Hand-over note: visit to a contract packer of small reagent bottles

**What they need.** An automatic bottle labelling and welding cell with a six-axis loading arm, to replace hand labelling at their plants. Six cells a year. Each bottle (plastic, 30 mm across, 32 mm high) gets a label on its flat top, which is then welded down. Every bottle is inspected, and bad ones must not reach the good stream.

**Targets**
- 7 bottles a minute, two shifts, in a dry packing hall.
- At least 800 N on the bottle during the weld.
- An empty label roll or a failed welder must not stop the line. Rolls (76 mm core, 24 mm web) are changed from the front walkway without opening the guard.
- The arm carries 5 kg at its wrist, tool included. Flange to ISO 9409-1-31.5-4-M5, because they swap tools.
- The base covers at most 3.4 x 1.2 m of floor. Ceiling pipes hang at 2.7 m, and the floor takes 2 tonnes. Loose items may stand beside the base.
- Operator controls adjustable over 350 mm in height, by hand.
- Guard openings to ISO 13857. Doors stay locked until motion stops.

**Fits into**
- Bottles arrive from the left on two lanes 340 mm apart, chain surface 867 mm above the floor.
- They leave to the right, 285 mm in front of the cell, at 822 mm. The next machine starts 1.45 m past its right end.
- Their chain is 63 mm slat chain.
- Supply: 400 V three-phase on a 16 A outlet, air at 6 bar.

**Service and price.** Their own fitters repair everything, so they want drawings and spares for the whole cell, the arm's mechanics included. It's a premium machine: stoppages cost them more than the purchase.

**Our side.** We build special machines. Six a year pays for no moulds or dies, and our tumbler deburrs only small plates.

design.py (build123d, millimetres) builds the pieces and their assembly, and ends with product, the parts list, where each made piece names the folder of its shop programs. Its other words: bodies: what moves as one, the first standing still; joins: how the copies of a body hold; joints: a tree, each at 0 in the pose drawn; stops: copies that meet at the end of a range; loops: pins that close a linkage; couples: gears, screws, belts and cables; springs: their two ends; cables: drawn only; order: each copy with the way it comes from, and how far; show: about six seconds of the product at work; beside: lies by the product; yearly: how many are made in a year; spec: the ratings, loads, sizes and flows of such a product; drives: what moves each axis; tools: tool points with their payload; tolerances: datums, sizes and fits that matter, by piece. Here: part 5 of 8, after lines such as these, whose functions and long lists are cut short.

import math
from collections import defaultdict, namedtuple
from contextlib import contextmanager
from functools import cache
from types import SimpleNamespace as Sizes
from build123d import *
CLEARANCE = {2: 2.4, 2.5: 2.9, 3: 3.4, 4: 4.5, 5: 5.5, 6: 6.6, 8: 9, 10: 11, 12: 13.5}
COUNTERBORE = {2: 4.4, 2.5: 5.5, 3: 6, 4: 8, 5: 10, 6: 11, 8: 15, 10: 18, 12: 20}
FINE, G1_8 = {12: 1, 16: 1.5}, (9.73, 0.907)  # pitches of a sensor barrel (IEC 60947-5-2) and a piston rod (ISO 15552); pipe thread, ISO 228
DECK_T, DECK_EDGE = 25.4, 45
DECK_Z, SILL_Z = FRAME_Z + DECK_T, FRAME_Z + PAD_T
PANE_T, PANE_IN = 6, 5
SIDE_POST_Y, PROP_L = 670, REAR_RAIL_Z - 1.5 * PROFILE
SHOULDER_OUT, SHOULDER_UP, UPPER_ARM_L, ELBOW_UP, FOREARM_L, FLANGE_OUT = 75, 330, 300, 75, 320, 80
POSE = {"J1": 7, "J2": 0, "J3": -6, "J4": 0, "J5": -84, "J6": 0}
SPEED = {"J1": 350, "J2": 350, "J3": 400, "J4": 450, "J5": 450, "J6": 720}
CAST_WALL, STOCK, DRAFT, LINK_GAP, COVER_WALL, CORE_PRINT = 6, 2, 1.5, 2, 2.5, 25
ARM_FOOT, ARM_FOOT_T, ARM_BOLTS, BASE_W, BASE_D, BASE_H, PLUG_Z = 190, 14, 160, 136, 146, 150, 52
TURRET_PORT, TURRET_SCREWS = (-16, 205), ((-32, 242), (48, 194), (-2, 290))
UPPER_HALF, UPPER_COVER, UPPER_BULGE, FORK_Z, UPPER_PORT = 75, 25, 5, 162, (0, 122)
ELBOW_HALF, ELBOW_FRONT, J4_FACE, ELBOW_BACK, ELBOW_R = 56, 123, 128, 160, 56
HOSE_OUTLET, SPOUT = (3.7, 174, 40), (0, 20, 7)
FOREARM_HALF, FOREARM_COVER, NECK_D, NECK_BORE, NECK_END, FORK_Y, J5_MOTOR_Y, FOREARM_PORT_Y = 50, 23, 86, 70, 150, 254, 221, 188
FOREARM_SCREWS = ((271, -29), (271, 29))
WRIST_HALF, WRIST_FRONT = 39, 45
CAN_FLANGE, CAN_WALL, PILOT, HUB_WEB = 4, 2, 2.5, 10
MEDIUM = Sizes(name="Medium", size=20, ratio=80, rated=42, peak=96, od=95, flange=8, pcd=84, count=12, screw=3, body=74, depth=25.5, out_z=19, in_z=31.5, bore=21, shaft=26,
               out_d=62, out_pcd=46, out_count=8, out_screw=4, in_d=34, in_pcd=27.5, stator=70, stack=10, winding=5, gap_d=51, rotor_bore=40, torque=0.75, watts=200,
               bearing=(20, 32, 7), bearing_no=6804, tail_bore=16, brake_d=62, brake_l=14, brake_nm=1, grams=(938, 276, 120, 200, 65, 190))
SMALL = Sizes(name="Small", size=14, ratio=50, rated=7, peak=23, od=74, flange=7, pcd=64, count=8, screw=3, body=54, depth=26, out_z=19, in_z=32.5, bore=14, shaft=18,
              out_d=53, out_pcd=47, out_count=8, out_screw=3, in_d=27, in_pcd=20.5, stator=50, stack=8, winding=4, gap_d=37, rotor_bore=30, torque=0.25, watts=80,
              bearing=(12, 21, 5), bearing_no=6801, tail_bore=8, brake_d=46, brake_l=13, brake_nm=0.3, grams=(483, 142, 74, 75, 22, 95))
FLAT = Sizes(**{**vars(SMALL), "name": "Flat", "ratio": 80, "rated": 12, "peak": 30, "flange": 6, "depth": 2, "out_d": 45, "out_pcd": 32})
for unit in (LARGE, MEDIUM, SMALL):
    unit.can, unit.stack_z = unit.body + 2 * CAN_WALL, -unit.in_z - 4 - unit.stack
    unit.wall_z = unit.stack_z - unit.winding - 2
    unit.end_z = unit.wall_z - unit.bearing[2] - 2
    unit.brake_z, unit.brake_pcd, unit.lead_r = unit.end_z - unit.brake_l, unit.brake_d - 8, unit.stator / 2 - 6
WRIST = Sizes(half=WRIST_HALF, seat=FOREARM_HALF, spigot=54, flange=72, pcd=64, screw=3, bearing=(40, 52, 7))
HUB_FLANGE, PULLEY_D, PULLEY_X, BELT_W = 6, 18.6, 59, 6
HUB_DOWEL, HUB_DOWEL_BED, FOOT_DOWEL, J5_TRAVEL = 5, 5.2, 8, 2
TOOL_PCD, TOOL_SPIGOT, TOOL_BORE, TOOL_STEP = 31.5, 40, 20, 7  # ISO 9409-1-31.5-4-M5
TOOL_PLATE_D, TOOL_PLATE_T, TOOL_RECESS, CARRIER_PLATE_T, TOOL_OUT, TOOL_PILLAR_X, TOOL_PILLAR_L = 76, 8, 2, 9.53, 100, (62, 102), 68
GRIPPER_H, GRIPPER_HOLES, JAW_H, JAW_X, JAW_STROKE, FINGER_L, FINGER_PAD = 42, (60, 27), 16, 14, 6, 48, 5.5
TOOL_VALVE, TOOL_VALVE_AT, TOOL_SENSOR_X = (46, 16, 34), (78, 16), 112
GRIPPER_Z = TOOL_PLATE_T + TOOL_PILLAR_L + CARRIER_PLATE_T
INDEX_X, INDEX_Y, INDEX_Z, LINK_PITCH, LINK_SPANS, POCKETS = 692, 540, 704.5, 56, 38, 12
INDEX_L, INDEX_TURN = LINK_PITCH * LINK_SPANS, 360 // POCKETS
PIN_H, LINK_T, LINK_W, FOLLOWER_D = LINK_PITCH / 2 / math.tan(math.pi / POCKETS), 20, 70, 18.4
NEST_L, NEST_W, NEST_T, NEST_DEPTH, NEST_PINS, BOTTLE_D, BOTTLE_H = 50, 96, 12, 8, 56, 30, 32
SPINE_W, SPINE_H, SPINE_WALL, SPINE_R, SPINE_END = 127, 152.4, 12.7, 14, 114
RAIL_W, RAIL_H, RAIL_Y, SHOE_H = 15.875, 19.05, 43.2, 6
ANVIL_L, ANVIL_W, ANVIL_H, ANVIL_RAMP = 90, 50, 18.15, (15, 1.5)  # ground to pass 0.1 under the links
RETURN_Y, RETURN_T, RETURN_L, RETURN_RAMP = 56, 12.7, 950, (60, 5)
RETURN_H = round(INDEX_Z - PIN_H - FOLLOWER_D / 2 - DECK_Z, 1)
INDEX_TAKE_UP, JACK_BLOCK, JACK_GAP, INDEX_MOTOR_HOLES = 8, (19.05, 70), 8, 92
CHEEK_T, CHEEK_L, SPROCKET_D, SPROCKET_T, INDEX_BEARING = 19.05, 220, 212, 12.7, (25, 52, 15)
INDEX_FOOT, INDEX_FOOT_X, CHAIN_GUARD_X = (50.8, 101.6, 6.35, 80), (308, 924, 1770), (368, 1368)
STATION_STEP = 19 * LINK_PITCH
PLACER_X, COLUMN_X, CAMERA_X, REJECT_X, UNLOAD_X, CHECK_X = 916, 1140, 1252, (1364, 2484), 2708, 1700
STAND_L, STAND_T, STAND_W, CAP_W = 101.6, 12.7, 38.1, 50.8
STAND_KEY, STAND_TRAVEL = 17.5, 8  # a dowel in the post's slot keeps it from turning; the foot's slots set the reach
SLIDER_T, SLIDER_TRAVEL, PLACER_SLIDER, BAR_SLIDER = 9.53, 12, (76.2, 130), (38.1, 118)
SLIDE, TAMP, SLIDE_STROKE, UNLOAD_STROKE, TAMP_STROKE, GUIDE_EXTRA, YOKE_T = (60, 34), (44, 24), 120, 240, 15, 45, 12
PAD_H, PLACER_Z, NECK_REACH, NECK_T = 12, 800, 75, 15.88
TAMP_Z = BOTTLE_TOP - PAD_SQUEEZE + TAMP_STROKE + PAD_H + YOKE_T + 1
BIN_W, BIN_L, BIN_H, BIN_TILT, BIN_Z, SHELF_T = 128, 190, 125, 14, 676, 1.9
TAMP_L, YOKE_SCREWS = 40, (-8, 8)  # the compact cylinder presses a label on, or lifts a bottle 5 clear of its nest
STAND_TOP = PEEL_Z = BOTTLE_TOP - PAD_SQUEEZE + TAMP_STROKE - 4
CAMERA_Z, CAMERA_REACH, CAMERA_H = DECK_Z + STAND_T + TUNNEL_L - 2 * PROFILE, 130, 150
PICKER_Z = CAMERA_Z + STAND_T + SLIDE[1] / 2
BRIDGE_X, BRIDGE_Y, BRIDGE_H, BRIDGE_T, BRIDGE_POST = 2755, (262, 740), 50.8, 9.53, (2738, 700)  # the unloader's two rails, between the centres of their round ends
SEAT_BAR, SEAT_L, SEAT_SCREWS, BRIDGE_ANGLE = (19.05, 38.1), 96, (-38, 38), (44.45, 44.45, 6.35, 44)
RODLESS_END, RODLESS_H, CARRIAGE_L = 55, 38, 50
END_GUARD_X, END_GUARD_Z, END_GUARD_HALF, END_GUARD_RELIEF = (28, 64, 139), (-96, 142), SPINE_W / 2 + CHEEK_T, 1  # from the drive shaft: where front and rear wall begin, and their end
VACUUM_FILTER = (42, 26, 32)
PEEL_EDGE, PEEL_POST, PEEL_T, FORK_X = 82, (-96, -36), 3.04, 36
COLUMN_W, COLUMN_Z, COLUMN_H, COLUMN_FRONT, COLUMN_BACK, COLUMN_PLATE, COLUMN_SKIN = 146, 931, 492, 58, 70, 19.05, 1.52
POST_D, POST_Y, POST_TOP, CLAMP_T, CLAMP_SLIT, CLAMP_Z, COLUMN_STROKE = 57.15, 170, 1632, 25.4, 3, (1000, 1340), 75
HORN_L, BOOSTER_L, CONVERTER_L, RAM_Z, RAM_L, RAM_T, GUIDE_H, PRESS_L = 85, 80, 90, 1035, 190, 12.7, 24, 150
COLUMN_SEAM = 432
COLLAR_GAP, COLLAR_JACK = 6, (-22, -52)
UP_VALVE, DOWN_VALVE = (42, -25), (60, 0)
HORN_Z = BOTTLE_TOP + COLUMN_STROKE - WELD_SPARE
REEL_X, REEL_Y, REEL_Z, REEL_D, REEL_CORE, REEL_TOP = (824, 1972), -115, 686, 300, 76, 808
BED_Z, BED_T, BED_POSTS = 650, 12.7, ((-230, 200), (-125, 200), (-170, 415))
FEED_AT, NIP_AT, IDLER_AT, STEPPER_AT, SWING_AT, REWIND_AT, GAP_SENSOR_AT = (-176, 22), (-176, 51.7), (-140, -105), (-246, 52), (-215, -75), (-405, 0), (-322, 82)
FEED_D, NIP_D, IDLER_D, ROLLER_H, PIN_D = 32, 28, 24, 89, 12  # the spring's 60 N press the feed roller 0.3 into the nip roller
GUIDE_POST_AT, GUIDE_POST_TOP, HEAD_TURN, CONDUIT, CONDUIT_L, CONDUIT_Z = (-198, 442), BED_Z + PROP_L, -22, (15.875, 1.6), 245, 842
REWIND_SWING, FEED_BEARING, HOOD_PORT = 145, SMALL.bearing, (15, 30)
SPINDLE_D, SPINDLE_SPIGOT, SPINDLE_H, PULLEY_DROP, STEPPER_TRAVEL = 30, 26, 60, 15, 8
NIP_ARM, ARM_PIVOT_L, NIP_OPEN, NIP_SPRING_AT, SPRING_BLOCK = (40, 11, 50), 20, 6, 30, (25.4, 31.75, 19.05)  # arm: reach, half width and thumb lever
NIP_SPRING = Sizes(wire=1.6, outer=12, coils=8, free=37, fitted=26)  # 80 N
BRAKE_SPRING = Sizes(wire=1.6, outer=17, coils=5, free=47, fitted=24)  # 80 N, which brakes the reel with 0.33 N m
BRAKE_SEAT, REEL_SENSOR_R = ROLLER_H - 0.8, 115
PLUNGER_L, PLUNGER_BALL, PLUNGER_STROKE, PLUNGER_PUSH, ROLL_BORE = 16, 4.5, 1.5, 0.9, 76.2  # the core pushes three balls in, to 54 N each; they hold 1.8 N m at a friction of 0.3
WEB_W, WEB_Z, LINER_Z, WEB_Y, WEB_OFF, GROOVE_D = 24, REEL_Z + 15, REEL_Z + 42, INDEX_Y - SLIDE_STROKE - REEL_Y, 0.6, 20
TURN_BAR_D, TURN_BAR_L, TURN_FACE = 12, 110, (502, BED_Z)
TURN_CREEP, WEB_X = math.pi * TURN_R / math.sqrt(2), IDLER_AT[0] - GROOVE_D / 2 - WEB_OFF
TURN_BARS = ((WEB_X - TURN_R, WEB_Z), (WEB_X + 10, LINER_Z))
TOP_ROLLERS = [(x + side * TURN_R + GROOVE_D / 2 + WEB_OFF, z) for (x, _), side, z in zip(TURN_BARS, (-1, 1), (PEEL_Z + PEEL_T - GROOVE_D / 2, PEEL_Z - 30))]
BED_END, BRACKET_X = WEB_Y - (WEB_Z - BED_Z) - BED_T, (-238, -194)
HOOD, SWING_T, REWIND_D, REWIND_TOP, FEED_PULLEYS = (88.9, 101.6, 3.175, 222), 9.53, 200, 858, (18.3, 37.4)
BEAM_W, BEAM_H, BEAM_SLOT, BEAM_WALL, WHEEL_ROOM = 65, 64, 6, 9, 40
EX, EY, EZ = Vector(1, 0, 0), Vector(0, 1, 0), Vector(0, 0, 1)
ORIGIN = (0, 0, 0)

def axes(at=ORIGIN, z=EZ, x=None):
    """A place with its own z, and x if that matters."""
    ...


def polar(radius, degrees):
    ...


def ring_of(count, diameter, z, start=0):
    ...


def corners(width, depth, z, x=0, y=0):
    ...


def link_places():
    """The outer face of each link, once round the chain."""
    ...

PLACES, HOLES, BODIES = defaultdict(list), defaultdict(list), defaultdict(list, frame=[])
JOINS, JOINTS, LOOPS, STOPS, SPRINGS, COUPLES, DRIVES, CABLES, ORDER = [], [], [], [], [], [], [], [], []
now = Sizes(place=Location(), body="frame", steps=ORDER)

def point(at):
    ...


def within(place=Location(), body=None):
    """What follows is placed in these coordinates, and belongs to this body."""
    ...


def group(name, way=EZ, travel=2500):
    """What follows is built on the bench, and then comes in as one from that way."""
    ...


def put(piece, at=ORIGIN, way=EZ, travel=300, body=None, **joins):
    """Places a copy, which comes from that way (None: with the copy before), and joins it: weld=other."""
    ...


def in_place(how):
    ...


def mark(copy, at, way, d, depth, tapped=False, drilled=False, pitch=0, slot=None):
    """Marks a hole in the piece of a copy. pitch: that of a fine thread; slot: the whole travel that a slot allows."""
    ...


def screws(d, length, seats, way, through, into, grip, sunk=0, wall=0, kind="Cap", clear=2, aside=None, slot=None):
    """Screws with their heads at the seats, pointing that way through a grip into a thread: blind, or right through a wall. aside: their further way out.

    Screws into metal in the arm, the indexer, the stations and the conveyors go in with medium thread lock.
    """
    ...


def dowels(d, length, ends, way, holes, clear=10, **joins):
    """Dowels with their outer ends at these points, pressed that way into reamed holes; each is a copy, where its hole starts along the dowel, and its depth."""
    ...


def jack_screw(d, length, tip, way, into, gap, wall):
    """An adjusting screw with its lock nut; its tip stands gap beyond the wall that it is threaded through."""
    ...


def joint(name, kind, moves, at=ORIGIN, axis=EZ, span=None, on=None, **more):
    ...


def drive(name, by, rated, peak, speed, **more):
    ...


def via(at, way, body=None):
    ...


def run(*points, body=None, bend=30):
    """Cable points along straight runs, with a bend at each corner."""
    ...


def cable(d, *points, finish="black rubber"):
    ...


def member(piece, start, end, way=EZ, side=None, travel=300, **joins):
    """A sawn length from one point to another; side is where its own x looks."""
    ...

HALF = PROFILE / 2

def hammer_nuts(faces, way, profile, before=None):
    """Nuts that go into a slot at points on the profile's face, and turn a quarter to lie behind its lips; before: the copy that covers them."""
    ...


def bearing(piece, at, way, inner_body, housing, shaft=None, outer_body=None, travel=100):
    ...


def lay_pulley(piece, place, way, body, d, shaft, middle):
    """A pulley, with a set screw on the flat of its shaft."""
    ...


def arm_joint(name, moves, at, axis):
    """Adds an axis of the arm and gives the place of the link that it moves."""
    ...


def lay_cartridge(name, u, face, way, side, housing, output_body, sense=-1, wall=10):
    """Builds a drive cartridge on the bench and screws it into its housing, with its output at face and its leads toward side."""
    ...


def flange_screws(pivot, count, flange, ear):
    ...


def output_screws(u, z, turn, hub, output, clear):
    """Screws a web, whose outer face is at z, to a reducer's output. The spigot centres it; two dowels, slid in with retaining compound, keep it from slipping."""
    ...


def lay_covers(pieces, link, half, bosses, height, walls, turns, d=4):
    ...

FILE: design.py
def lay_forearm(arm, roll):
    arm.places["forearm"] = now.place
    with within(axes((0, J4_FACE, 0), EY)):
        hub = put("Forearm hub")
        output_screws(MEDIUM, HUB_WEB, 0, hub, roll, 20)
        put("Forearm cable sleeve", (0, 0, HUB_WEB), glue=hub)
    forearm = put("Forearm", way=EY)  # four dowels, reamed through neck and hub together, take its torque and its bending
    for way in (EX, EZ, -EX, -EZ):
        screws(5, 12, [way * (NECK_BORE / 2 + 5) + EY * (NECK_END - 6)], -way, forearm, hub, 5, 4, 8, "Button")
        mark(forearm, way * NECK_BORE / 2 + EY * (NECK_END - 6), -way, CLEARANCE[5], 1)
        between = (way + EY.cross(way)).normalized()
        dowels(HUB_DOWEL, 16, [between * NECK_D / 2 + EY * (NECK_END - 7)], -between, [(forearm, -1, 10), (hub, 7.5, 9)])
    put("Hose elbow", HOSE_OUTLET, travel=20)
    mark(forearm, Vector(HOSE_OUTLET) + EZ * 3, -EZ, COUNTERBORE[10], 3)
    mark(forearm, HOSE_OUTLET, -EZ, 10, 10, True)
    side = FOREARM_HALF
    with within(axes((side, J5_MOTOR_Y, 0), EX)):
        with group("wrist servo", EZ, 120):
            stator, rotor = put("Wrist servo stator"), put("Wrist servo rotor", way=None, body="J5 motor")
            plate = put("Wrist servo plate")
            screws(3, 8, ring_of(4, 42, 3.04, 45), -EZ, plate, stator, 3.04)
        screws(3, 8, ring_of(4, 63, 3.04, 45), -EZ, plate, forearm, 3.04, wall=10, slot=EX * J5_TRAVEL)  # the slots tension the belt
        joint("J5 motor", "hinge", "J5 motor")
        driver = lay_pulley("Wrist pulley", (0, 0, PULLEY_X - side), EZ, "J5 motor", PULLEY_D, 8, 4.5)
    with within((0, FOREARM_L, 0)):
        place = arm_joint("J5", "wrist", ORIGIN, EX)
        with within(place, "wrist"), group("wrist housing", EY, 150):
            arm.places["wrist"] = now.place
            wrist = put("Wrist housing")
            ring, _ = bearing("Wrist bearing", axes((-WRIST_HALF, 0, 0), EX), -EX, "forearm", wrist)
        with within(axes((side + FLAT.flange, 0, 0), -EX)):
            case = put("Flat reducer housing", way=-EZ)
            output, generator = put("Flat reducer output", way=None, body="wrist"), put("Flat wave generator", way=None, body="J5 rotor")
            screws(3, 12, ring_of(FLAT.count, FLAT.pcd, 0, 22.5), EZ, case, forearm, FLAT.flange, wall=side - WRIST_HALF - LINK_GAP)
            with within(body="wrist"):
                screws(3, 8, ring_of(FLAT.out_count, FLAT.out_pcd, FLAT.out_z + 4, 22.5 - POSE["J5"]), -EZ, wrist, output, 4, clear=100)
        joint("J5 rotor", "hinge", "J5 rotor", (side, 0, 0), EX)
        driven = lay_pulley("Wrist pulley", axes((PULLEY_X, 0, 0), EX), EX, "J5 rotor", PULLEY_D, 8, 4.5)
        with within(axes((-WRIST_HALF, 0, 0), -EX, EZ)):
            flange_screws(WRIST, 4, put("Wrist trunnion", glue=ring), forearm)
    toothed = put("Wrist belt", axes((PULLEY_X + 4.5, 0, 0), EX))
    in_place("wound")
    COUPLES.append({"follows": "J5 rotor", "drive": "J5", "ratio": -FLAT.ratio, "between": [generator, output], "unit": True})
    COUPLES.append({"follows": "J5 motor", "drive": "J5 rotor", "between": [driver, driven], "belt": toothed})
    drive("J5", (stator, rotor), FLAT.rated, FLAT.peak, SPEED["J5"], brake=True)
    lay_covers(["Forearm cover"] * 2, forearm, side, FOREARM_SCREWS, FOREARM_COVER, (9, 9), ((0, 0, 0), (0, 180, 0)))
    with within((0, FOREARM_L, 0)), within(place, "wrist"):
        face = WRIST_FRONT + CAN_FLANGE + SMALL.out_z
        output, arm.sockets["J6"] = lay_cartridge("J6", SMALL, (0, face, 0), EY, -EX, wrist, "hand", wall=0)
        with within(arm_joint("J6", "hand", (0, face, 0), EY) * axes(ORIGIN, EY), "hand"):
            lay_hand(arm, output, FLANGE_OUT - face)


def lay_hand(arm, output, face):
    with group("tool flange", EZ, 100):
        flange = put("Tool flange")
        dowels(HUB_DOWEL, 16, [(TOOL_PCD / 2, 0, face + 7)], -EZ, [(flange, 7, face)])
    screws(3, 8, ring_of(SMALL.out_count, SMALL.out_pcd, 3.5, 22.5), -EZ, flange, output, 3.5, TOOL_STEP - 3.5)
    with within((0, 0, face)):
        arm.places["hand"], arm.tool = now.place, {"on": flange, "at": point(ORIGIN), "payload_kg": 5}
        with group("tool", EZ, 100):
            plate = put("Tool plate")
            mark(plate, (TOOL_PCD / 2, 0, 0), EZ, 5.1, TOOL_PLATE_T)
            x, y = TOOL_VALVE_AT
            screws(3, 20, [(x + dx, y, -TOOL_RECESS) for dx in (-16, 16)], EZ, plate, put("Gripper valve", (x, y, TOOL_PLATE_T)), TOOL_PLATE_T + TOOL_RECESS)
            pillars = {x: put("Tool pillar", (x, 0, TOOL_PLATE_T)) for x in TOOL_PILLAR_X}
            carrier = put("Gripper carrier", (0, 0, GRIPPER_Z))
            for x, pillar in pillars.items():
                screws(5, 25, [(x, 0, -TOOL_RECESS)], EZ, plate, pillar, TOOL_PLATE_T + TOOL_RECESS, kind="Button")
                screws(5, 16, [(x, 0, GRIPPER_Z - 3.5)], -EZ, carrier, pillar, CARRIER_PLATE_T - 3.5, 3.5, kind="Button")
            sensor = put("Tool sensor", (TOOL_SENSOR_X, 0, GRIPPER_Z - CARRIER_PLATE_T), EX, 60)
            screws(3, 12, [(TOOL_SENSOR_X + dx, 0, GRIPPER_Z - 3.5) for dx in (7, 21)], -EZ, carrier, sensor, CARRIER_PLATE_T - 3.5, 3.5)
            lay_gripper(carrier)
        screws(5, 16, ring_of(4, TOOL_PCD, TOOL_PLATE_T, 45), -EZ, plate, flange, TOOL_PLATE_T, wall=face, kind="Button")


def lay_gripper(carrier):
    with within((TOOL_OUT, 0, GRIPPER_Z)):
        body = put("Gripper body")
        sides = [(name, Location((0, 0, GRIPPER_H), turn)) for name, turn in (("jaw", 0), ("second jaw", 180))]
        jaws = [put("Gripper jaw", place * Location((JAW_X, 0, 0)), None, body=name) for name, place in sides]
        screws(4, 20, corners(*GRIPPER_HOLES, GRIPPER_H - 30)[::3], -EZ, body, carrier, GRIPPER_H - 30, 30, CARRIER_PLATE_T)
        for (name, place), jaw in zip(sides, jaws):
            with within(place):
                joint(name, "slide", name, (JAW_X, 0, 0), -EX, (-JAW_STROKE / 2, JAW_STROKE / 2))
                with within(body=name):
                    screws(3, 12, [(JAW_X + 14, 0, z) for z in (5.5, 12.5)], -EX, put("Gripper finger", (JAW_X + 8, 0, 2)), jaw, 6, wall=8)
    COUPLES.append({"follows": "second jaw", "drive": "jaw", "ratio": 1, "between": jaws[::-1], "unit": True})
    drive("jaw", (body, jaws[0]), 150, 170, 100)


def lay_harness(arm):
    """One bundle for each motor, and the gripper's line, through the bores and trunnions.
    A bundle has no jacket, so that it twists freely: four ETFE cores of 0.5 mm2 (1.2 across), two brake cores (0.8) and a screened encoder quad (2.2).
    """
    for k, name in enumerate([*POSE, "gripper"]):
        u, v = polar(4.2 * (name in POSE), 72 * k)
        fan = 4.2 * (k - 3.5)
        ways = {
            "frame": [(u, 15 - BASE_D / 2, PLUG_Z - 10 + v), (u, -v, PLUG_Z - 10 + v), (u, -v, 90)] if k else [(0, 15 - BASE_D / 2, PLUG_Z + 10), (0, -45, PLUG_Z + 10)],
            "turret": [(u, -v, 178), (u, -v, 208 + u), (-50, TURRET_PORT[0] - v, TURRET_PORT[1] + u), (-99 + u, TURRET_PORT[0] - v, TURRET_PORT[1] + u), (-101, 58 + fan, 280), (-101, SHOULDER_OUT + fan, SHOULDER_UP), (-78, SHOULDER_OUT + fan, SHOULDER_UP)],
            "upper arm": [(-72, fan, 0), (-52, fan, 0), (-52, fan, 62), (-41, fan, 62), (-41, 0, 42)] if name == "J2" else
                         [(-72, fan, 0), (-52, fan, 0), (-52, fan, UPPER_PORT[1]), (-86, fan, UPPER_PORT[1]), (-86, fan, UPPER_ARM_L + 10), (-68, fan, UPPER_ARM_L + 14)],
            "elbow": [(-60, fan, 20), (-47, fan, 25), (-39.5, fan, 40), (-38, fan, 56)] + ([(-38, 4, ELBOW_UP), (-38, 26, ELBOW_UP)] if name == "J4" else [(-30, -8, ELBOW_UP + fan - 4.2), (0, -8, ELBOW_UP + fan - 4.2), (0, 40, ELBOW_UP + fan - 4.2)]),
            "forearm": [(x, y, fan - 4.2) for x, y in ((0, J4_FACE), (0, FOREARM_PORT_Y), (-62, FOREARM_PORT_Y), (-62, FOREARM_L - 4), (-44, FOREARM_L - 4))],
            "wrist": [(-38, -11, 0), (-28, -13, 0), (-25, -22, 0)],
        }
        if name == "J3":
            ways["elbow"] = [(-60, fan, 22), (-50, fan, 28)]
        if name == "gripper":
            x, y, z = HOSE_OUTLET
            ways["elbow"][4:] = [(-30, -13, ELBOW_UP), (x, -13, ELBOW_UP), (x, 40, ELBOW_UP)]
            ways["forearm"] = [(x, J4_FACE, 0), (x, y, 0), (x, y, z - 8)]
        points = []
        for body in list(ways)[:(1, 3, 4, 4, 5, 6, 5)[k]]:
            with within(arm.places[body], body):
                points += run(*([(0, J4_FACE, -2.1), (0, 165, -2.1), (-10, 182, -8), (-10, J5_MOTOR_Y - 20, -8)] if (name, body) == ("J5", "forearm") else ways[body]), bend=14)
        cable(4, *points, *([arm.sockets[name]] if name in arm.sockets else []))
    with within(arm.places["forearm"], "forearm"):  # the hose's bow pays out as J5 and J6 turn
        hose = [via(Vector(HOSE_OUTLET) + SPOUT, EY), via((42, 265, 56), (0.7, 1, -0.1)), via((84, 305, 10), (0.1, 0.1, -1)), via((76, 270, -52), (-0.2, -0.6, -1))]
    with within(arm.places["hand"] * Location((*TOOL_VALVE_AT, TOOL_PLATE_T)), "hand"):
        cable(7, *hose, via((-14, 44, -14), EZ), via((-14, TOOL_VALVE[1] / 2 + 8, 10), -EY))
        ports, socket = [via((x, TOOL_VALVE[1] / 2, 26), EY) for x in (4, 16)], via((TOOL_VALVE[0] / 2, 0, 16), EX)
    with within(arm.places["hand"] * Location((0, 0, GRIPPER_Z)), "hand"):
        for port, x in zip(ports, (TOOL_OUT - 8, TOOL_OUT + 8)):
            cable(4, port, via((x - 5, 48, -12), EZ), via((x, 26, 16), -EY))
        cable(3, socket, via((TOOL_SENSOR_X + 16, 30, -38), (0.6, 0.2, 1)), via((TOOL_SENSOR_X + 28, 10, -22), -EY))


def key_dowels(plate, faces, way, thick):
    """Dowels that stand out of a plate into the slot of the profile behind it, from points on the plate's outer face."""
    dowels(8, 20, faces, way, [(plate, 0, thick)])


def stand(post, x, y, top, turn=90, cap=False, side=EX):
    """A profile post on a foot that is screwed to the deck; with a cap, top is the cap's upper face."""
    with within(Location((x, y, 0), turn)):
        with group(f"stand {len(PLACES['Stand foot']) + 1}"):
            foot = put("Stand foot", (0, 0, DECK_Z))
            held = member(post, (0, 0, DECK_Z + STAND_T), (0, 0, top - STAND_T * cap), side=side)
            screws(8, 25, [(0, 0, DECK_Z + 5)], EZ, foot, held, STAND_T - 5, 5, kind="Button")
            key_dowels(foot, [(STAND_KEY, 0, DECK_Z)], EZ, STAND_T)
        screws(8, 30, [(side * 38, 0, DECK_Z + STAND_T) for side in (-1, 1)], -EZ, foot, DECK, STAND_T, wall=DECK_T, slot=EX * STAND_TRAVEL)
        if cap:
            upright, held = held, put("Stand cap", (0, 0, top - STAND_T))
            screws(8, 25, [(0, 0, top - 5)], -EZ, held, upright, STAND_T - 5, 5, kind="Button")
            key_dowels(held, [(0, STAND_KEY, top)], -EZ, STAND_T)
    return held


def lay_end_guard(cheek):
    """A clear box round the drive sprocket. It hangs on the front cheek, and so follows the take-up."""
    seats = [(INDEX_MOTOR_HOLES / 2, -END_GUARD_HALF - PANE_T, side * INDEX_MOTOR_HOLES / 2) for side in (-1, 1)]
    screws(8, 25, seats, EY, put("End guard", way=EX), cheek, PANE_T, wall=CHEEK_T, kind="Button")


def lay_indexer():
    side, floor, run_x = SPINE_W / 2, DECK_Z - INDEX_Z, (SPINE_END, INDEX_L - SPINE_END)
    with within((INDEX_X, INDEX_Y, INDEX_Z)):
        for x, y, _ in corners(RETURN_L + 4, 2 * RETURN_Y, 0):  # the gap and the slack holes let the acetal grow
            inward = EX * math.copysign(1, -x)
            rail = put("Return rail", axes((INDEX_L / 2 + x, y, floor), inward.cross(EZ), inward))
            screws(4, 16, [(INDEX_L / 2 + x + dx, y, floor + 8) for dx in (-380, 0, 380)], -EZ, rail, DECK, 8, RETURN_H - 8)
        with group("indexer"):
            spine = member("Index spine", (run_x[0], 0, 0), (run_x[1], 0, 0))
            half = INDEX_L / 2 - SPINE_END
            for x, y, z in corners(half, 2 * RAIL_Y, (SPINE_H + RAIL_H) / 2, INDEX_L / 2):
                rail = member("Follower rail", (x - half / 2, y, z), (x + half / 2, y, z))
                screws(5, 16, [(x + dx, y, SPINE_H / 2 + 5.5) for dx in (-380, 380)], -EZ, rail, spine, 5.5, RAIL_H - 5.5, SPINE_WALL, "Button")
            for x in (COLUMN_X - INDEX_X, COLUMN_X + STATION_STEP - INDEX_X):
                screws(5, 12, [(x + dx, 0, SPINE_H / 2 + 5) for dx in (-22, 22)], -EZ, put("Anvil", (x, 0, SPINE_H / 2)), spine, 5, ANVIL_H - 5, SPINE_WALL, "Button")
            sprockets, cheeks = [], {}
            for name, x, inward in (("index idler", 0, EX), ("index", INDEX_L, -EX)):
                with within(axes((x, 0, 0), EY), name), group(name + " shaft", -inward, 300):
                    shaft = put("Index shaft")
                    sprockets.append(put("Index sprocket", way=-EZ))
                    screws(8, 30, ring_of(4, 50, -SPROCKET_T / 2), EZ, sprockets[-1], shaft, SPROCKET_T, wall=20 - SPROCKET_T / 2)
                joint(name, "hinge", name, (x, 0, 0), EY)
                for way in (-EY, EY):
                    with within(axes(Vector(x, 0, 0) + way * side, way, inward)):
                        with group(f"{name} cheek {way.Y:+.0f}", EZ, 100):
                            cheek = cheeks[way.Y] = put("Index cheek")
                            bearing("Index bearing", ORIGIN, -EZ, name, cheek, shaft)
                        screws(8, 30, [(135, -45, CHEEK_T), (135, 45, CHEEK_T), (200, 0, CHEEK_T)], -EZ, cheek, spine, CHEEK_T, wall=SPINE_WALL, slot=EX * INDEX_TAKE_UP)
                        middle = CHEEK_L + JACK_GAP + JACK_BLOCK[0] / 2
                        jack = put("Jack block", (middle, 0, 0), travel=50)  # the jack screws square each shaft and tension the chain
                        screws(8, 30, [(middle, dy, CHEEK_T) for dy in (-22, 22)], -EZ, jack, spine, CHEEK_T, wall=SPINE_WALL)
                        jack_screw(8, 45, (CHEEK_L, 0, CHEEK_T / 2), -EX, jack, JACK_GAP, JACK_BLOCK[0])
            with within(axes((INDEX_L, side + CHEEK_T, 0), EY)):
                motor = put("Index gear motor"), put("Index gear motor hub", way=None, body="index", clamp=shaft)
                screws(8, 30, corners(INDEX_MOTOR_HOLES, INDEX_MOTOR_HOLES, 14), -EZ, motor[0], cheek, 14, wall=CHEEK_T)
            chain = put("Link chain")
            in_place("wound")
            for place in link_places():
                with within(place):
                    screws(5, 12, [(12, 23, 4)], -EZ, put("Nest", travel=20), chain, 4, NEST_T - 4, LINK_T, "Button")
            feet = []
            for x in INDEX_FOOT_X:
                for way in (-EY, EY):
                    feet.append((put("Index foot", axes(Vector(x, 0, floor) + way * side, way.cross(EZ), way), way), Vector(x, 0, floor) + way * (side + 30)))
                    screws(8, 25, [Vector(x + dx, 0, floor + 88) + way * (side + INDEX_FOOT[2]) for dx in (-25, 25)], -way, feet[-1][0], spine, INDEX_FOOT[2], wall=SPINE_WALL, kind="Button")
        for foot, at in feet:
            screws(8, 30, [at + EZ * INDEX_FOOT[2]], -EZ, foot, DECK, INDEX_FOOT[2], wall=DECK_T)
        for x in CHAIN_GUARD_X:
            skirt = member("Chain guard", (x, -side - 86, floor), (x + 600, -side - 86, floor))
            screws(5, 12, [(x + dx, -side - 68, floor + 3.175) for dx in (40, 560)], -EZ, skirt, DECK, 3.175, kind="Button")
        with within((INDEX_L, 0, 0)):
            lay_end_guard(cheeks[-1])
    COUPLES.append({"follows": "index idler", "drive": "index", "between": sprockets, "belt": chain})
    drive("index", motor, 80, 240, 300, brake=True)
    return spine


def lay_placer(name, x):
    """A cross slide on a stand, with a tamp cylinder and a label pad on its neck; it travels toward +y."""
    z, face, length = PLACER_Z, -TAMP[1] / 2 - NECK_REACH - YOKE_T - 1, SLIDE_STROKE + GUIDE_EXTRA
    with within((x, INDEX_Y - SLIDE_STROKE, 0)):
        cap, filter_at = placer_stand(face - length / 2, z - SLIDE[1] / 2)
        joint(name + " slide", "slide", name + " slide", (0, face, z), EY, (0, SLIDE_STROKE))
        with group(name):
            place = axes((0, face, z), -EY)
            slide = put("Cross slide", place), put("Cross slide rods", place, None, body=name + " slide")
            with within(body=name + " slide"):
                neck = put("Placer neck", (0, face + YOKE_T + 1, z), EY)
                screws(5, 25, [(0, face + YOKE_T + 16, z + dz) for dz in YOKE_SCREWS], -EY, neck, slide[1], 15, 5, YOKE_T, "Button")
                tamp = put("Tamp cylinder", (0, 0, TAMP_Z), EY), put("Tamp cylinder rods", (0, 0, TAMP_Z), None, body=name + " tamp")
                screws(5, 25, [(0, TAMP[1] / 2 - 10, PICKER_Z + dz) for dz in YOKE_SCREWS], -EY, tamp[0], neck, TAMP[1] - 10, 10, kind="Button")
                joint(name + " tamp", "slide", name + " tamp", (0, 0, TAMP_Z), -EZ, (0, TAMP_STROKE), after={name + " slide": SLIDE_STROKE})
                put("Label pad", (0, 0, TAMP_Z - YOKE_T - 1), -EZ, body=name + " tamp")
                mark(tamp[1], (0, 0, TAMP_Z - YOKE_T - 1), EZ, 5, YOKE_T - 2, True)
        screws(6, 45, [(0, face - length / 2 + dy, z + SLIDE[1] / 2) for dy in SEAT_SCREWS], -EZ, slide[0], cap, SLIDE[1], wall=STAND_T, kind="Button")
        rear, inlet, outlet = face - length, *[filter_at + EZ * side * VACUUM_FILTER[2] / 2 for side in (-1, 1)]
        loops = [[via((dx, rear, z + SLIDE[1] / 2 + 4), EY), via((dx, face - 30, TAMP_Z + 100), EY), via((dx, 0, TAMP_Z + TAMP_L), -EZ, name + " slide")] for dx in (-5, 5)]
        cable(4, via(outlet, EZ), via((22, face - 50, TAMP_Z + 80), (0.6, 1, 0)), via((45, 0, TAMP_Z + 40), -EZ, name + " slide"), via((TAMP[0] / 2 + 6, 0, TAMP_Z - 4.5), -EX, name + " tamp"))
        switches, *ports = [[via((dx, rear, z), EY)] for dx in (0, -12, 12)]
        inlet = Vector(point(inlet))
    drive(name + " slide", slide, 160, 200, 500)
    drive(name + " tamp", tamp, 160, 200, 200)
    return Sizes(switches=switches, air=ports + loops, inlet=inlet)


def lay_lifter(name, carrier, wall):
    """A picker's lift cylinder and vacuum foot, screwed to the face behind them. It gives the ends of their three tubes."""
    lift = put("Tamp cylinder", (0, 0, TAMP_Z), EY), put("Tamp cylinder rods", Location((0, 0, TAMP_Z), 180), None, body=name + " tamp")
    screws(5, 25, [(0, TAMP[1] / 2 - 10, PICKER_Z + dz) for dz in YOKE_SCREWS], -EY, lift[0], carrier, TAMP[1] - 10, 10, wall, "Button")
    joint(name + " tamp", "slide", name + " tamp", (0, 0, TAMP_Z), -EZ, (0, TAMP_STROKE))
    put("Vacuum foot", (0, 0, TAMP_Z - YOKE_T - 1), -EZ, body=name + " tamp")
    mark(lift[1], (0, 0, TAMP_Z - YOKE_T - 1), EZ, 5, YOKE_T - 2, True)
    drive(name + " tamp", lift, 160, 200, 200)
    return [*[via((-TAMP[0] / 2, 0, TAMP_Z + dz), EX) for dz in (22, 8)], via((-TAMP[0] / 2 - 6, 0, TAMP_Z - 4.5), EX, name + " tamp")]


def lay_reject(name, x):
    """A low slide behind the chain that carries a bad bottle forward to the bin; its tubes bow out sideways."""
    z, face, length = PICKER_Z, -TAMP[1] / 2 - YOKE_T - 1, SLIDE_STROKE + GUIDE_EXTRA
    rear = face - length
    with within(Location((x, INDEX_Y, 0), 180)):
        cap = stand("Profile 295", 0, rear + 24.5, z - SLIDE[1] / 2, cap=True)
        joint(name + " slide", "slide", name + " slide", (0, face, z), EY, (0, SLIDE_STROKE))
        with group(name):
            place = axes((0, face, z), -EY)
            slide = put("Cross slide", place), put("Cross slide rods", place, None, body=name + " slide")
            with within(body=name + " slide"):
                ends = lay_lifter(name, slide[1], YOKE_T)
        screws(6, 45, [(0, rear + dy, z + SLIDE[1] / 2) for dy in (4.5, 44.5)], -EZ, slide[0], cap, SLIDE[1], wall=STAND_T, kind="Button")
        loops = [[via((-SLIDE[0] / 2 - 3 - 5 * k, rear, z - 5 * k), EY), via((-115, -115, z - 8 * k), (-1, 1, 0)), via((-135, -35, z - 12 * k), (0.5, 1, 0)), end] for k, end in enumerate(ends)]
        switches, *ports = [[via((dx, rear, z), EY)] for dx in (0, -12, 12)]
    drive(name + " slide", slide, 160, 200, 500)
    return Sizes(switches=switches, air=ports + loops)


def lay_unloader(name):
    """Two rails reach across the chain from a stand behind it. The rodless cylinder between them carries each good bottle to the outfeed."""
    floor, half, back = STAND_TOP + STAND_T, SEAT_BAR[0] / 2, BRIDGE_POST[1] - INDEX_Y
    cap = stand("Stand post", *BRIDGE_POST, floor, cap=True)
    middle, wall = Vector(BRIDGE_X, INDEX_Y, floor + BRIDGE_H / 2), BRIDGE_ANGLE[2]
    joint(name + " slide", "slide", name + " slide", middle, -EY, (0, UNLOAD_STROKE))
    with group(name):
        with within(middle):
            slide = put("Rodless cylinder"), put("Rodless carriage", way=None, body=name + " slide")
            rails = [put("Unload rail", axes(EX * side * (half + BRIDGE_T / 2), EX, EY), EX * side) for side in (-1, 1)]
            seat = put("Unload seat", (0, back, -BRIDGE_H / 2))
            for rail, out in zip(rails, (-EX, EX)):
                for between, places in ((slide[0], (BRIDGE_Y[0] - INDEX_Y, 40)), (seat, (back - 20, back + 20))):
                    screws(5, 16, [out * (half + BRIDGE_T) + EY * y for y in places], -out, rail, between, BRIDGE_T, wall=2 * half, kind="Button")
            with within((0, 0, BRIDGE_H / 2 + 1 + wall), name + " slide"):
                bracket = put("Unload bracket", axes((UNLOAD_X + TAMP[1] / 2 - BRIDGE_X, 0, 0), EY, EX))
                screws(3, 12, [(0, y, 0) for y in (-15, 0, 15)], -EZ, bracket, slide[1], wall)
        with within(Location((UNLOAD_X, INDEX_Y, 0), 90), name + " slide"):
            ends = lay_lifter(name, bracket, wall)
            bows = [via((-TAMP[0] / 2 - 18 - 7 * k, 0, TAMP_Z + 45), -EZ) for k in range(3)]
    with within(middle):
        screws(6, 45, [(0, back + dy, 34 - BRIDGE_H / 2) for dy in SEAT_SCREWS], -EZ, seat, cap, 34, SEAT_BAR[1] - 34, STAND_T, "Button")
        x = UNLOAD_X - BRIDGE_X
        loops = [[via((x + 22 - 6 * k, back + 40, 3 - BRIDGE_H / 2), -EY), via((x + 10 - 5 * k, 70, 165), -EY), bow, end] for k, (bow, end) in enumerate(zip(bows, ends))]
        switches, *ports = [[via((dx, RODLESS_END, dz), -EY)] for dx, dz in ((-1, 12), (-6, 0), (4, -10))]
    drive(name + " slide", slide, 50, 62, 500)
    return Sizes(switches=switches, air=ports + loops)


def clamp_lever(plate, post, at, way, handle, keys):
    """Locks a slider on a post's face at the height to which it is set; two dowels, keys above the lever, guide it in the slot."""
    seat = Vector(at) + way * SLIDER_T
    key_dowels(plate, [seat + EZ * dz for dz in keys], -way, SLIDER_T)
    put("Clamp lever", axes(seat, way, handle), way, 30)
    mark(plate, seat, -way, CLEARANCE[5], SLIDER_T, slot=EZ * SLIDER_TRAVEL)
    hammer_nuts([at], -way, post, plate)

def placer_stand(y, top):
    """A stand whose cap is carried by a slider, so that the pad can be set to the peel edge."""
    post = stand("Stub post", 0, y, DECK_Z + STAND_T + PROP_L)
    plate = put("Placer slider", axes((-HALF, y, top), -EX, -EY), -EX, 30)
    clamp_lever(plate, post, (-HALF, y, top - 72), -EX, -EY, (22, -46))
    cap = put("Stand cap", Location((CAP_W / 2 - HALF, y, top - STAND_T), 90))
    screws(6, 25, [(-HALF - SLIDER_T, y + dy, top - STAND_T / 2) for dy in (-29, 29)], EX, plate, cap, SLIDER_T, kind="Button")
    seat = Vector(-HALF - SLIDER_T, y - 24, top - 29)
    screws(4, 16, [seat + Vector(-8, dy, dz) for dy, dz in ((-7, -9), (7, 9))], EX, put("Vacuum filter", axes(seat, -EX, EY), -EX, 30), plate, 8, VACUUM_FILTER[0] - 8, SLIDER_T)
    return cap, seat - EX * 10


def lay_bin(x, spine):
    with within((x, INDEX_Y - SPINE_W / 2 - SHELF_T, BIN_Z)):
        shelf = put("Bin shelf", way=-EY, travel=20)
        screws(5, 12, [(dx, 0, 80) for dx in (-20, 20)], EY, shelf, spine, SHELF_T, wall=SPINE_WALL, kind="Button")
        put("Reject bin", Location(ORIGIN, (BIN_TILT, 0, 0)) * Location((0, -6, 0)), Vector(0, *polar(1, 90 + BIN_TILT)), rests=shelf)


def lay_camera(x):
    post = stand("Profile 295", x, INDEX_Y + CAMERA_REACH, CAMERA_Z)
    with within((x, INDEX_Y, CAMERA_Z)):
        with group(f"camera at {x:.0f}"):
            plate = put("Camera arm")
            screws(4, 16, [(dx, 0, 6.35) for dx in (-25, 25)], -EZ, plate, put("Ring light", way=-EZ), 6.35)
            screws(3, 8, [(0, dy, 3.2) for dy in (-21, 21)], EZ, plate, put("Camera", (0, 0, 6.35)), 6.35 - 3.2, 3.2, 4)
            now.steps[1:] = now.steps[3:] + now.steps[1:3]
        screws(8, 25, [(0, CAMERA_REACH, 6.35)], -EZ, plate, post, 6.35, kind="Button")
        key_dowels(plate, [(0, CAMERA_REACH - STAND_KEY, 6.35)], -EZ, 6.35)


def lay_nest_sensor():
    at = Vector(CHECK_X, INDEX_Y + 160, PEEL_Z)
    post = stand("Stand post", at.X, at.Y, at.Z)
    mark(put("Nest sensor", at), at, EZ, 9, 30)
    put("Sensor knob", at + EZ * 30)
    mark(post, at, -EZ, 8, 18, True, True)


def lay_column(name, x):
    """An ultrasonic welding head, clamped on a round post."""
    top, back, ram_face = COLUMN_Z + COLUMN_H, COLUMN_BACK + COLUMN_PLATE, COLUMN_BACK - GUIDE_H
    with within((x, INDEX_Y, 0)):
        with group(name + " post"):
            foot = put("Column foot", (0, POST_Y, DECK_Z))
            post = member("Column post", (0, POST_Y, DECK_Z + CLAMP_T - 4), (0, POST_Y, POST_TOP))
            screws(8, 30, corners(26, 26, DECK_Z + 9, 0, POST_Y), EZ, foot, post, CLAMP_T - 13, 9)
        screws(10, 30, corners(120, 90, DECK_Z + CLAMP_T - 11, 0, POST_Y), -EZ, foot, DECK, CLAMP_T - 11, 11, DECK_T)
        level = CLAMP_Z[0] - COLLAR_GAP - CLAMP_T
        collar = put("Column clamp", axes((0, POST_Y, level + CLAMP_T), -EZ, -EX), travel=800, clamp=post)  # it stays tight while the head is set, and its jack screw bears the weight
        screws(8, 45, [(25, POST_Y + 38, level + CLAMP_T / 2)], -EX, collar, collar, 25, wall=25, kind="Button")
        jack_screw(8, 45, (COLLAR_JACK[0], POST_Y + COLLAR_JACK[1], CLAMP_Z[0]), EZ, collar, COLLAR_GAP, CLAMP_T)
        with group(name):
            plate = put("Column back", (0, COLUMN_BACK, COLUMN_Z))
            clamps = [put("Column clamp", (0, POST_Y, z), EY, clamp=post) for z in CLAMP_Z]  # slackened, they slide on the post as the jack screw sets the height
            for clamp, z in zip(clamps, CLAMP_Z):
                screws(8, 30, [(dx, COLUMN_BACK + 9, z + CLAMP_T / 2) for dx in (-42, 42)], EY, plate, clamp, COLUMN_PLATE - 9, 9, clear=40)
            with group(name + " ram", -EY, 200):
                rail = put("Ram rail", (0, COLUMN_BACK, COLUMN_Z + 4))
                with within(body=name):
                    blocks = {z: put("Ram rail block", (0, COLUMN_BACK, z), None) for z in (RAM_Z + 50, RAM_Z + 140)}
                    ram, tip = put("Ram plate", (0, ram_face, RAM_Z), -EY), HORN_Z
                    for z, carriage in blocks.items():
                        screws(4, 20, [(d, ram_face - RAM_T, z + d) for d in (-13, 13)], EY, ram, carriage, RAM_T)
                    holder = put("Booster holder", (0, 0, RAM_Z), -EY)
                    screws(4, 20, ring_of(3, 52, RAM_Z + COLUMN_PLATE + 8, 90), -EZ, put("Converter and booster", (0, 0, tip + HORN_L)), holder, 8, wall=COLUMN_PLATE, clear=150)
                    mark(put("Horn", (0, 0, tip), -EZ), (0, 0, tip + HORN_L), -EZ, 8, 14, True, True)
                    yoke = put("Ram yoke", (0, 0, RAM_Z + RAM_L - COLUMN_PLATE))
                    mark(yoke, (0, 0, RAM_Z + RAM_L), -EZ, 16, COLUMN_PLATE, True, pitch=FINE[16])
                    for bracket, z in ((holder, RAM_Z + COLUMN_PLATE / 2), (yoke, RAM_Z + RAM_L - COLUMN_PLATE / 2)):
                        screws(6, 25, [(dx, ram_face, z) for dx in (-27, 27)], -EY, ram, bracket, RAM_T, kind="Button")
            screws(4, 20, [(0, COLUMN_BACK + 13, COLUMN_Z + dz) for dz in (19, 109, 229, 319)], -EY, plate, rail, 13, COLUMN_PLATE - 13)
            with group(name + " head", EZ, 300):
                head = put("Column head", (0, 0, top))
                press = put("Press cylinder", (0, 0, top - COLUMN_PLATE), -EZ), put("Press piston", (0, 0, top - COLUMN_PLATE), None, body=name)
                screws(8, 30, corners(46.5, 46.5, top - 9), -EZ, head, press[0], COLUMN_PLATE - 9, 9)
            screws(8, 30, [(dx, back - 5, top - COLUMN_PLATE / 2) for dx in (-30, 30)], -EY, plate, head, COLUMN_PLATE - 5, 5)
            cover, band = [put(piece, (0, 0, COLUMN_Z), -EY) for piece in ("Column cover", "Column top cover")]
            edge, seam = COLUMN_W / 2 + COLUMN_SKIN, COLUMN_BACK + COLUMN_PLATE / 2
            for way in (EX, -EX):
                for skin, levels in ((cover, (30, 270)), (band, (COLUMN_SEAM + 14, COLUMN_H - 14))):
                    screws(5, 12, [way * edge + Vector(0, seam, COLUMN_Z + dz) for dz in levels], -way, skin, plate, COLUMN_SKIN, kind="Button")
            screws(5, 16, [(edge + 5, seam, z) for z in (1260, 1330)], -EX, (put("Column junction box", (edge, seam, 1224), EX), cover), plate, 5 + COLUMN_SKIN, 72, kind="Button")
            for piece, dx, dy, d in (("Air regulator", -52, 10, 8), ("Speed valve", *UP_VALVE, 5), ("Speed valve", *DOWN_VALVE, 5)):
                put(piece, (dx, dy, top))
                mark(head, (dx, dy, top), -EZ, d, COLUMN_PLATE, True)
            put("Pressure gauge", (-52, 10, top + 105))
            mark(f"Air regulator-{len(PLACES['Air regulator'])}", (-52, 10, top + 105), -EZ, G1_8[0], 10, True, pitch=G1_8[1])
        for clamp, z in zip(clamps, CLAMP_Z):
            screws(8, 45, [(-25, POST_Y + 38, z + CLAMP_T / 2)], EX, clamp, clamp, 25, wall=25, kind="Button")
        cable(6, via((*DOWN_VALVE, top + 50), EZ), via((10, 20, top + 105), -EX), via((-45, 10, top + 85), -EX))
        under = top - COLUMN_PLATE
        cable(6, *run((*DOWN_VALVE, under), (*DOWN_VALVE, under - 22), (32, 0, under - 22)), finish="blue rubber")
        cable(6, *run((*UP_VALVE, under), (*UP_VALVE, under - 30), (62, -20, under - 70), (62, -20, under - PRESS_L + 15), (32, -20, under - PRESS_L + 15)), finish="blue rubber")
        cable(3, *run((edge, seam - 30, 1350), (50, seam - 30, 1350), (50, 0, 1350), (32, 0, 1350)))
        mark(cover, (edge, seam - 30, 1350), -EX, 10, COLUMN_SKIN)
        joint(name, "slide", name, (0, ram_face, RAM_Z + RAM_L / 2), -EZ, (0, COLUMN_STROKE))
    drive(name, press, 900, 1080, 200)


def lay_spring(piece, spring, at, way, onto, comes_from):
    """A coil spring that stands on the frame at a point, and presses that way on a body."""
    coil = put(piece, axes(at, way), comes_from, 120)
    SPRINGS.append({"copy": coil, "from": [now.body, point(at)], "to": [onto, point(Vector(at) + way * spring.fitted)]})


def lay_roller(name, place, holder):
    with within(place):
        put("Drag washer", travel=10)
        put("Idler roller", (0, 0, 1), travel=10, body=name)
        put("Roller pin", travel=110)
        mark(holder, ORIGIN, -EZ, 10, BED_T, True)
        joint(name, "hinge", name)


def lay_reel(name, bed):
    """Three sprung balls chuck the roll on the hub. A spring lifts the hub against the pin's head, with a felt washer at each end. The sensor counts the reflectors: they pass faster as the roll runs down, and stop at its end."""
    under = REEL_Z - BED_Z - 3.04
    with within((0, 0, BED_Z)):
        lay_spring("Reel brake spring", BRAKE_SPRING, ORIGIN, EZ, name, EZ)
        put("Drag washer", (0, 0, BRAKE_SPRING.fitted), body=name)
        with within(body=name), group(name, EZ, 200):
            hub, plate = put("Reel hub", (0, 0, 1)), put("Reel disc", (0, 0, REEL_Z - BED_Z), -EZ)
            screws(5, 16, ring_of(3, 58, under), EZ, plate, hub, 3.04, kind="Button")
            for at in ring_of(2, 2 * REEL_SENSOR_R, under, 90):
                put("Reel reflector", at, -EZ, glue=plate)
            for out in map(Vector, ring_of(3, 2, 0, 60)):
                mouth = out * REEL_CORE / 2 + EZ * (WEB_Z - BED_Z)
                put("Core plunger", axes(mouth + out * ((ROLL_BORE - REEL_CORE) / 2 + PLUNGER_PUSH - PLUNGER_STROKE), out), out, 25)
                mark(hub, mouth, -out, 8, PLUNGER_L + 3, True, True)
            put("Label roll", (0, 0, REEL_Z - BED_Z), rests=plate)
        put("Drag washer", (0, 0, 1 + BRAKE_SEAT), body=name)
        put("Roller pin")
        mark(bed, ORIGIN, -EZ, 10, BED_T, True)
        joint(name, "hinge", name)
        put("Reel sensor", (0, -REEL_SENSOR_R, 0), -EZ)
        mark(bed, (0, -REEL_SENSOR_R, 0), -EZ, 12, BED_T, True, pitch=FINE[12])


def lay_nip(n, bed, feeder):
    """The nip roller on its sprung arm."""
    (reach, half, _), (_, long, side), name, swing = NIP_ARM, SPRING_BLOCK, f"nip {n}", f"nip arm {n}"
    top, face, floor = ARM_PIVOT_L - 0.15, half + reach * math.sin(math.radians(NIP_OPEN)) + 0.06, half - 3
    with within((NIP_AT[0] + reach, NIP_AT[1], BED_Z)):
        lever = put("Nip arm", (0, 0, 0.05), body=swing)
        put("Pivot screw")
        mark(bed, ORIGIN, -EZ, 10, BED_T, True)
        joint(swing, "hinge", swing, ORIGIN, -EZ, (0, NIP_OPEN))
        with within((-reach, 0, top), swing):
            wheel = put("Nip roller", (0, 0, 0.05), EY, 30, name)
            put("Roller pin")
            mark(lever, ORIGIN, -EZ, 10, 14, True, True)
            joint(name, "hinge", name)
        lay_spring("Nip spring", NIP_SPRING, (-NIP_SPRING_AT, floor + NIP_SPRING.fitted, side / 2), -EY, swing, EY)
        seat = put("Nip spring block", (-NIP_SPRING_AT, face, 0), EY, 30)
        mark(lever, (-NIP_SPRING_AT, half, side / 2), -EY, NIP_SPRING.outer + 1, half - floor)
        mark(seat, (-NIP_SPRING_AT, face, side / 2), EY, NIP_SPRING.outer + 1, floor + NIP_SPRING.fitted - face)
        screws(5, 25, [(dx - NIP_SPRING_AT, face + long - 6, -BED_T) for dx in (-7, 7)], EZ, bed, seat, BED_T, kind="Button")
    STOPS.extend([{"joint": swing, "at": 0, "between": [wheel, feeder]}, {"joint": swing, "at": NIP_OPEN, "between": [lever, seat]}])
    return wheel


def lay_turning_frame(n, bed):
    """The two bars at 45 degrees and the two rollers over them, on the bed's inner end."""
    slope, (y0, z0) = (EY + EZ).normalized(), TURN_FACE
    holder = put("Turning block", (0, 0, BED_Z))
    screws(6, 25, [(WEB_X + dx, y0 - 55, BED_Z - BED_T) for dx in (-9, 12)], EZ, bed, holder, BED_T, kind="Button")
    for x, z in TURN_BARS:
        crossing = Vector(x, WEB_Y - TURN_CREEP, z)
        seat = crossing - slope * (crossing - Vector(x, y0, z0)).dot(slope)
        put("Turning bar", axes(seat, slope), slope, 20)
        mark(holder, seat, -slope, 8, 12, True, True)
    bracket = put("Roller bracket", axes((0, BED_END, BED_Z), -EY), EY, 20)
    screws(6, 25, [(x, BED_END + BED_T, BED_Z - BED_T / 2) for x in (BRACKET_X[0] + 9, BRACKET_X[1] - 9)], -EY, bracket, bed, BED_T, kind="Button")
    for strand, (x, z) in zip(("web", "liner"), TOP_ROLLERS):
        lay_roller(f"{strand} roller {n}", axes((x, BED_END + BED_T, z), EY), bracket)


def lay_applicator(n, x):
    """Reel and web feed on a bed that reaches out through the guard."""
    under, feed = BED_Z - BED_T, f"web feed {n}"
    with within((x, REEL_Y, 0)):
        posts = [member("Bed post", (*at, DECK_Z), (*at, under)) for at in BED_POSTS]
        with group(f"applicator {n}", EZ, 2000):
            bed = put("Applicator bed", (0, 0, BED_Z))
            housing = put("Feed spindle housing", (*FEED_AT, BED_Z), glue=bed)  # with retaining compound
            inner = [bearing("Small tail bearing", (*FEED_AT, z), way, feed, housing)[0] for z, way in ((under, -EZ), (BED_Z + SPINDLE_H - FEED_BEARING[2], EZ))]
            feeder = put("Feed roller", (*FEED_AT, BED_Z), body=feed, press=inner)
            with within(axes((*STEPPER_AT, BED_Z), EZ, Vector(FEED_AT) - Vector(STEPPER_AT))):  # NEMA 23; it slides in slots to tension the belt
                stepper = put("Feed stepper"), put("Feed stepper shaft", way=None, body=feed + " motor")
                mark(bed, ORIGIN, -EZ, 38.4, BED_T, slot=EX * STEPPER_TRAVEL)
                screws(5, 25, corners(47.14, 47.14, -BED_T), EZ, bed, stepper[0], BED_T, wall=5, kind="Button", slot=EX * STEPPER_TRAVEL)
                pinion = lay_pulley("Stepper pulley", (0, 0, -BED_T - PULLEY_DROP), -EZ, feed + " motor", FEED_PULLEYS[0], 6.35, 6)
            wheels = pinion, lay_pulley("Feed pulley", (*FEED_AT, under - PULLEY_DROP), -EZ, feed, FEED_PULLEYS[1], FEED_BEARING[0], 6)
            toothed = put("Feed belt", (0, 0, under - PULLEY_DROP + 6))
            in_place("wound")
            joint(feed, "hinge", feed, (*FEED_AT, BED_Z))
            joint(feed + " motor", "hinge", feed + " motor", (*STEPPER_AT, BED_Z))
            nip = lay_nip(n, bed, feeder)
            lay_roller(f"idler {n}", (*IDLER_AT, BED_Z), bed)
            with within((*STEPPER_AT, BED_Z)):
                pillars = {y: member("Hood pillar", (0, y, 0), (0, y, HOOD[3])) for y in (-41.2, 41.2)}
                put("Cable grommet", axes((HOOD_PORT[0], HOOD[1] / 2, HOOD_PORT[1]), EY), EY, 20, press=put("Drive hood"))
                lid = put("Drive hood lid", (0, 0, HOOD[3]))
                for y, pillar in pillars.items():
                    screws(5, 25, [(0, y, -BED_T)], EZ, bed, pillar, BED_T, kind="Button")
                    screws(5, 16, [(0, y, HOOD[3] + 6.35)], -EZ, lid, pillar, 6.35, kind="Button")
            lay_reel(f"reel {n}", bed)
            screws(4, 20, [(-235 + dx, -25, BED_Z + 10) for dx in (-36, 36)], -EZ, put("Vacuum valve block", (-235, -25, BED_Z)), bed, 10, 16, BED_T)
            with within(Location((*GUIDE_POST_AT, 0), HEAD_TURN)):
                upright = member("Stub post", (0, 0, BED_Z), (0, 0, GUIDE_POST_TOP))
                screws(8, 25, [(0, 0, under)], EZ, bed, upright, BED_T, kind="Button")
                key_dowels(bed, [(-STAND_KEY, 0, under)], EZ, BED_T)
                with group(f"conduit {n}", -EY, 15):
                    plate = put("Bar slider", axes((0, -HALF, CONDUIT_Z + BAR_SLIDER[0] / 2), -EY))
                    put("Lead conduit", axes((0, -HALF, CONDUIT_Z), -EY), -EY, glue=plate)
                clamp_lever(plate, upright, (0, -HALF, CONDUIT_Z - 80), -EY, -EX, (45, 22))
            lay_turning_frame(n, bed)
        for post, at in zip(posts, BED_POSTS):
            screws(8, 100, [(*at, BED_Z)], -EZ, (bed, post), DECK, BED_Z - DECK_Z, wall=DECK_T)
    COUPLES.append({"follows": feed + " motor", "drive": feed, "between": list(wheels), "belt": toothed})
    COUPLES.append({"follows": f"nip {n}", "drive": feed, "between": [nip, feeder], "friction": True})
    drive(feed, stepper, 1.8, 2.3, 1080)
    return bed


def lay_rewind(n, x, bed):
    """The liner's rewind and the gap sensor, on an arm that swings out for threading."""
    under, rewind, swing = BED_Z - BED_T, f"rewind {n}", f"rewind arm {n}"
    with within((x, REEL_Y, 0)):
        with within((0, 0, under - 0.05), swing), group(swing, -EY, 500):
            lever = put("Rewind arm")
            with within((*REWIND_AT, 0)):
                motor = put("Rewind motor", (0, 0, -SWING_T), -EZ), put("Rewind motor shaft", (0, 0, -SWING_T), None, body=rewind)
                screws(5, 16, ring_of(3, 48, 0, 60), -EZ, lever, motor[0], SWING_T, kind="Button")
                joint(rewind, "hinge", rewind)
                with within((0, 0, 10), rewind):
                    with group(rewind, EZ, 100):
                        boss = put("Rewind hub")
                        screws(6, 45, ring_of(3, 30, 10, 60), EZ, boss, put("Rewind mandrel", (0, 0, 45)), 35, 10, kind="Button")
                        screws(5, 12, ring_of(3, 50, -3.04, 60), EZ, put("Rewind disc", way=-EZ), boss, 3.04, kind="Button")
                    put("Button screw M5x16", axes((20.5, 0, 20), EX), EX, 60)  # its tip bears on the shaft's flat
                    mark(boss, (REEL_CORE / 2, 0, 20), -EX, COUNTERBORE[5], REEL_CORE / 2 - 18)
                    mark(boss, (18, 0, 20), -EX, 5, 18, True)
            with within(Location((*GAP_SENSOR_AT, 0), HEAD_TURN)):
                mast = member("Gap sensor post", ORIGIN, (0, 0, 180))
                screws(8, 25, [(0, 0, -SWING_T)], EZ, lever, mast, SWING_T, kind="Button")
                sensor = put("Gap sensor", (0, 0, 180))
                mark(mast, (0, 0, 180), -EZ, 8, 14, True, True)
                screws(5, 25, [(0, dy, 264.7) for dy in (-8, 6)], -EZ, put("Gap sensor bar", (0, 0, 252)), sensor, 12.7, kind="Button")
        washer = put("Rewind wave washer", (*SWING_AT, under - ARM_PIVOT_L), -EZ)
        put("Pivot screw", axes((*SWING_AT, under), -EZ), -EZ)
        mark(bed, (*SWING_AT, under), EZ, 10, BED_T, True)
        joint(swing, "hinge", swing, (*SWING_AT, under), EZ, (0, REWIND_SWING), holds_by=[washer, lever])
        JOINTS[-2:] = JOINTS[:-3:-1]
    drive(rewind, motor, 0.6, 0.9, 480)


def lay_web(reel_x, placer_x):
    """The peel plate, and the web: from the reel over the peel edge, back through the nip and round the feed roller to the rewind."""
    x, lane = placer_x + PEEL_POST[0], REEL_Y + WEB_Y
    post = stand("Stand post", x, lane + PEEL_POST[1], PEEL_Z)
    with within((x, lane, PEEL_Z)):
        with group(f"peel plate at {x:.0f}"):
            plate, fork = put("Peel plate"), put("Gap fork", (FORK_X, 0, PEEL_T))
            screws(3, 12, [(FORK_X, y, PEEL_T + 9) for y in (-29.5, -22)], -EZ, fork, plate, 9, wall=PEEL_T)
            screws(3, 12, [(PEEL_EDGE - 20, y, PEEL_T) for y in (-35, -25)], -EZ, plate, put("Air assist tube", (PEEL_EDGE, 0, 0), -EZ), PEEL_T)
        screws(8, 25, [(0, PEEL_POST[1], PEEL_T)], -EZ, plate, post, PEEL_T, kind="Button")
        key_dowels(plate, [(STAND_KEY, PEEL_POST[1], PEEL_T)], -EZ, PEEL_T)

    def round_roller(place, d, *turns, creep=0):
        """Points round the z axis of a place; on a slanted bar the web creeps along as far as it goes round."""
        r, hand = d / 2 + WEB_OFF, math.copysign(90, turns[-1] - turns[0])
        with within(place):
            return [via((*polar(r, turn), creep * r * math.radians(abs(turn - turns[0]))), (*polar(1, turn + hand), creep)) for turn in turns]

    with within((reel_x, REEL_Y, 0)):
        edge, top = x + PEEL_EDGE - reel_x, PEEL_Z + PEEL_T + WEB_OFF
        rising, falling = [axes((u, WEB_Y - TURN_CREEP + lift, z + lift), EY + EZ) for (u, z), lift in zip(TURN_BARS, (0, TURN_CREEP))]
        upper, lower = [axes((u, WEB_Y, z), -EY) for u, z in TOP_ROLLERS]
        cable(1, *round_roller((0, 0, WEB_Z), 150, -50, -73), *round_roller((*IDLER_AT, WEB_Z), GROOVE_D, -73, -125, -180),
              *round_roller(rising, TURN_BAR_D, 0, 60, 120, 180, creep=1), *round_roller(upper, GROOVE_D, 180, 135, 90),
              via((edge - 36, WEB_Y, top), EX), via((edge, WEB_Y, top), EX), via((edge + WEB_OFF, WEB_Y, top - 1), -EZ), via((edge - 7, WEB_Y, PEEL_Z - 1), (-1, 0, -0.2)),
              *round_roller(lower, GROOVE_D, 97, 140, 180), *round_roller(falling, TURN_BAR_D, 0, 60, 120, 180, creep=-1),
              *round_roller((*NIP_AT, LINER_Z), NIP_D, 175, 215, 250), *round_roller((*FEED_AT, LINER_Z), FEED_D, 70, 10, -40, -78),
              *round_roller((*REWIND_AT, LINER_Z), 82, -78, -110), finish="white paper")


def beam_screws(places, way, through, beam, thick, slot=None):
    """M6 screws through a plate on the beam's side into the web behind its slot; way points at the beam."""
    screws(6, 25 if thick < 10 else 45, [Vector(x, 0, -BEAM_H / 2) - way * (BEAM_W / 2 + thick) for x in places], way, through, beam, thick + BEAM_SLOT, wall=BEAM_WALL, kind="Button", slot=slot)
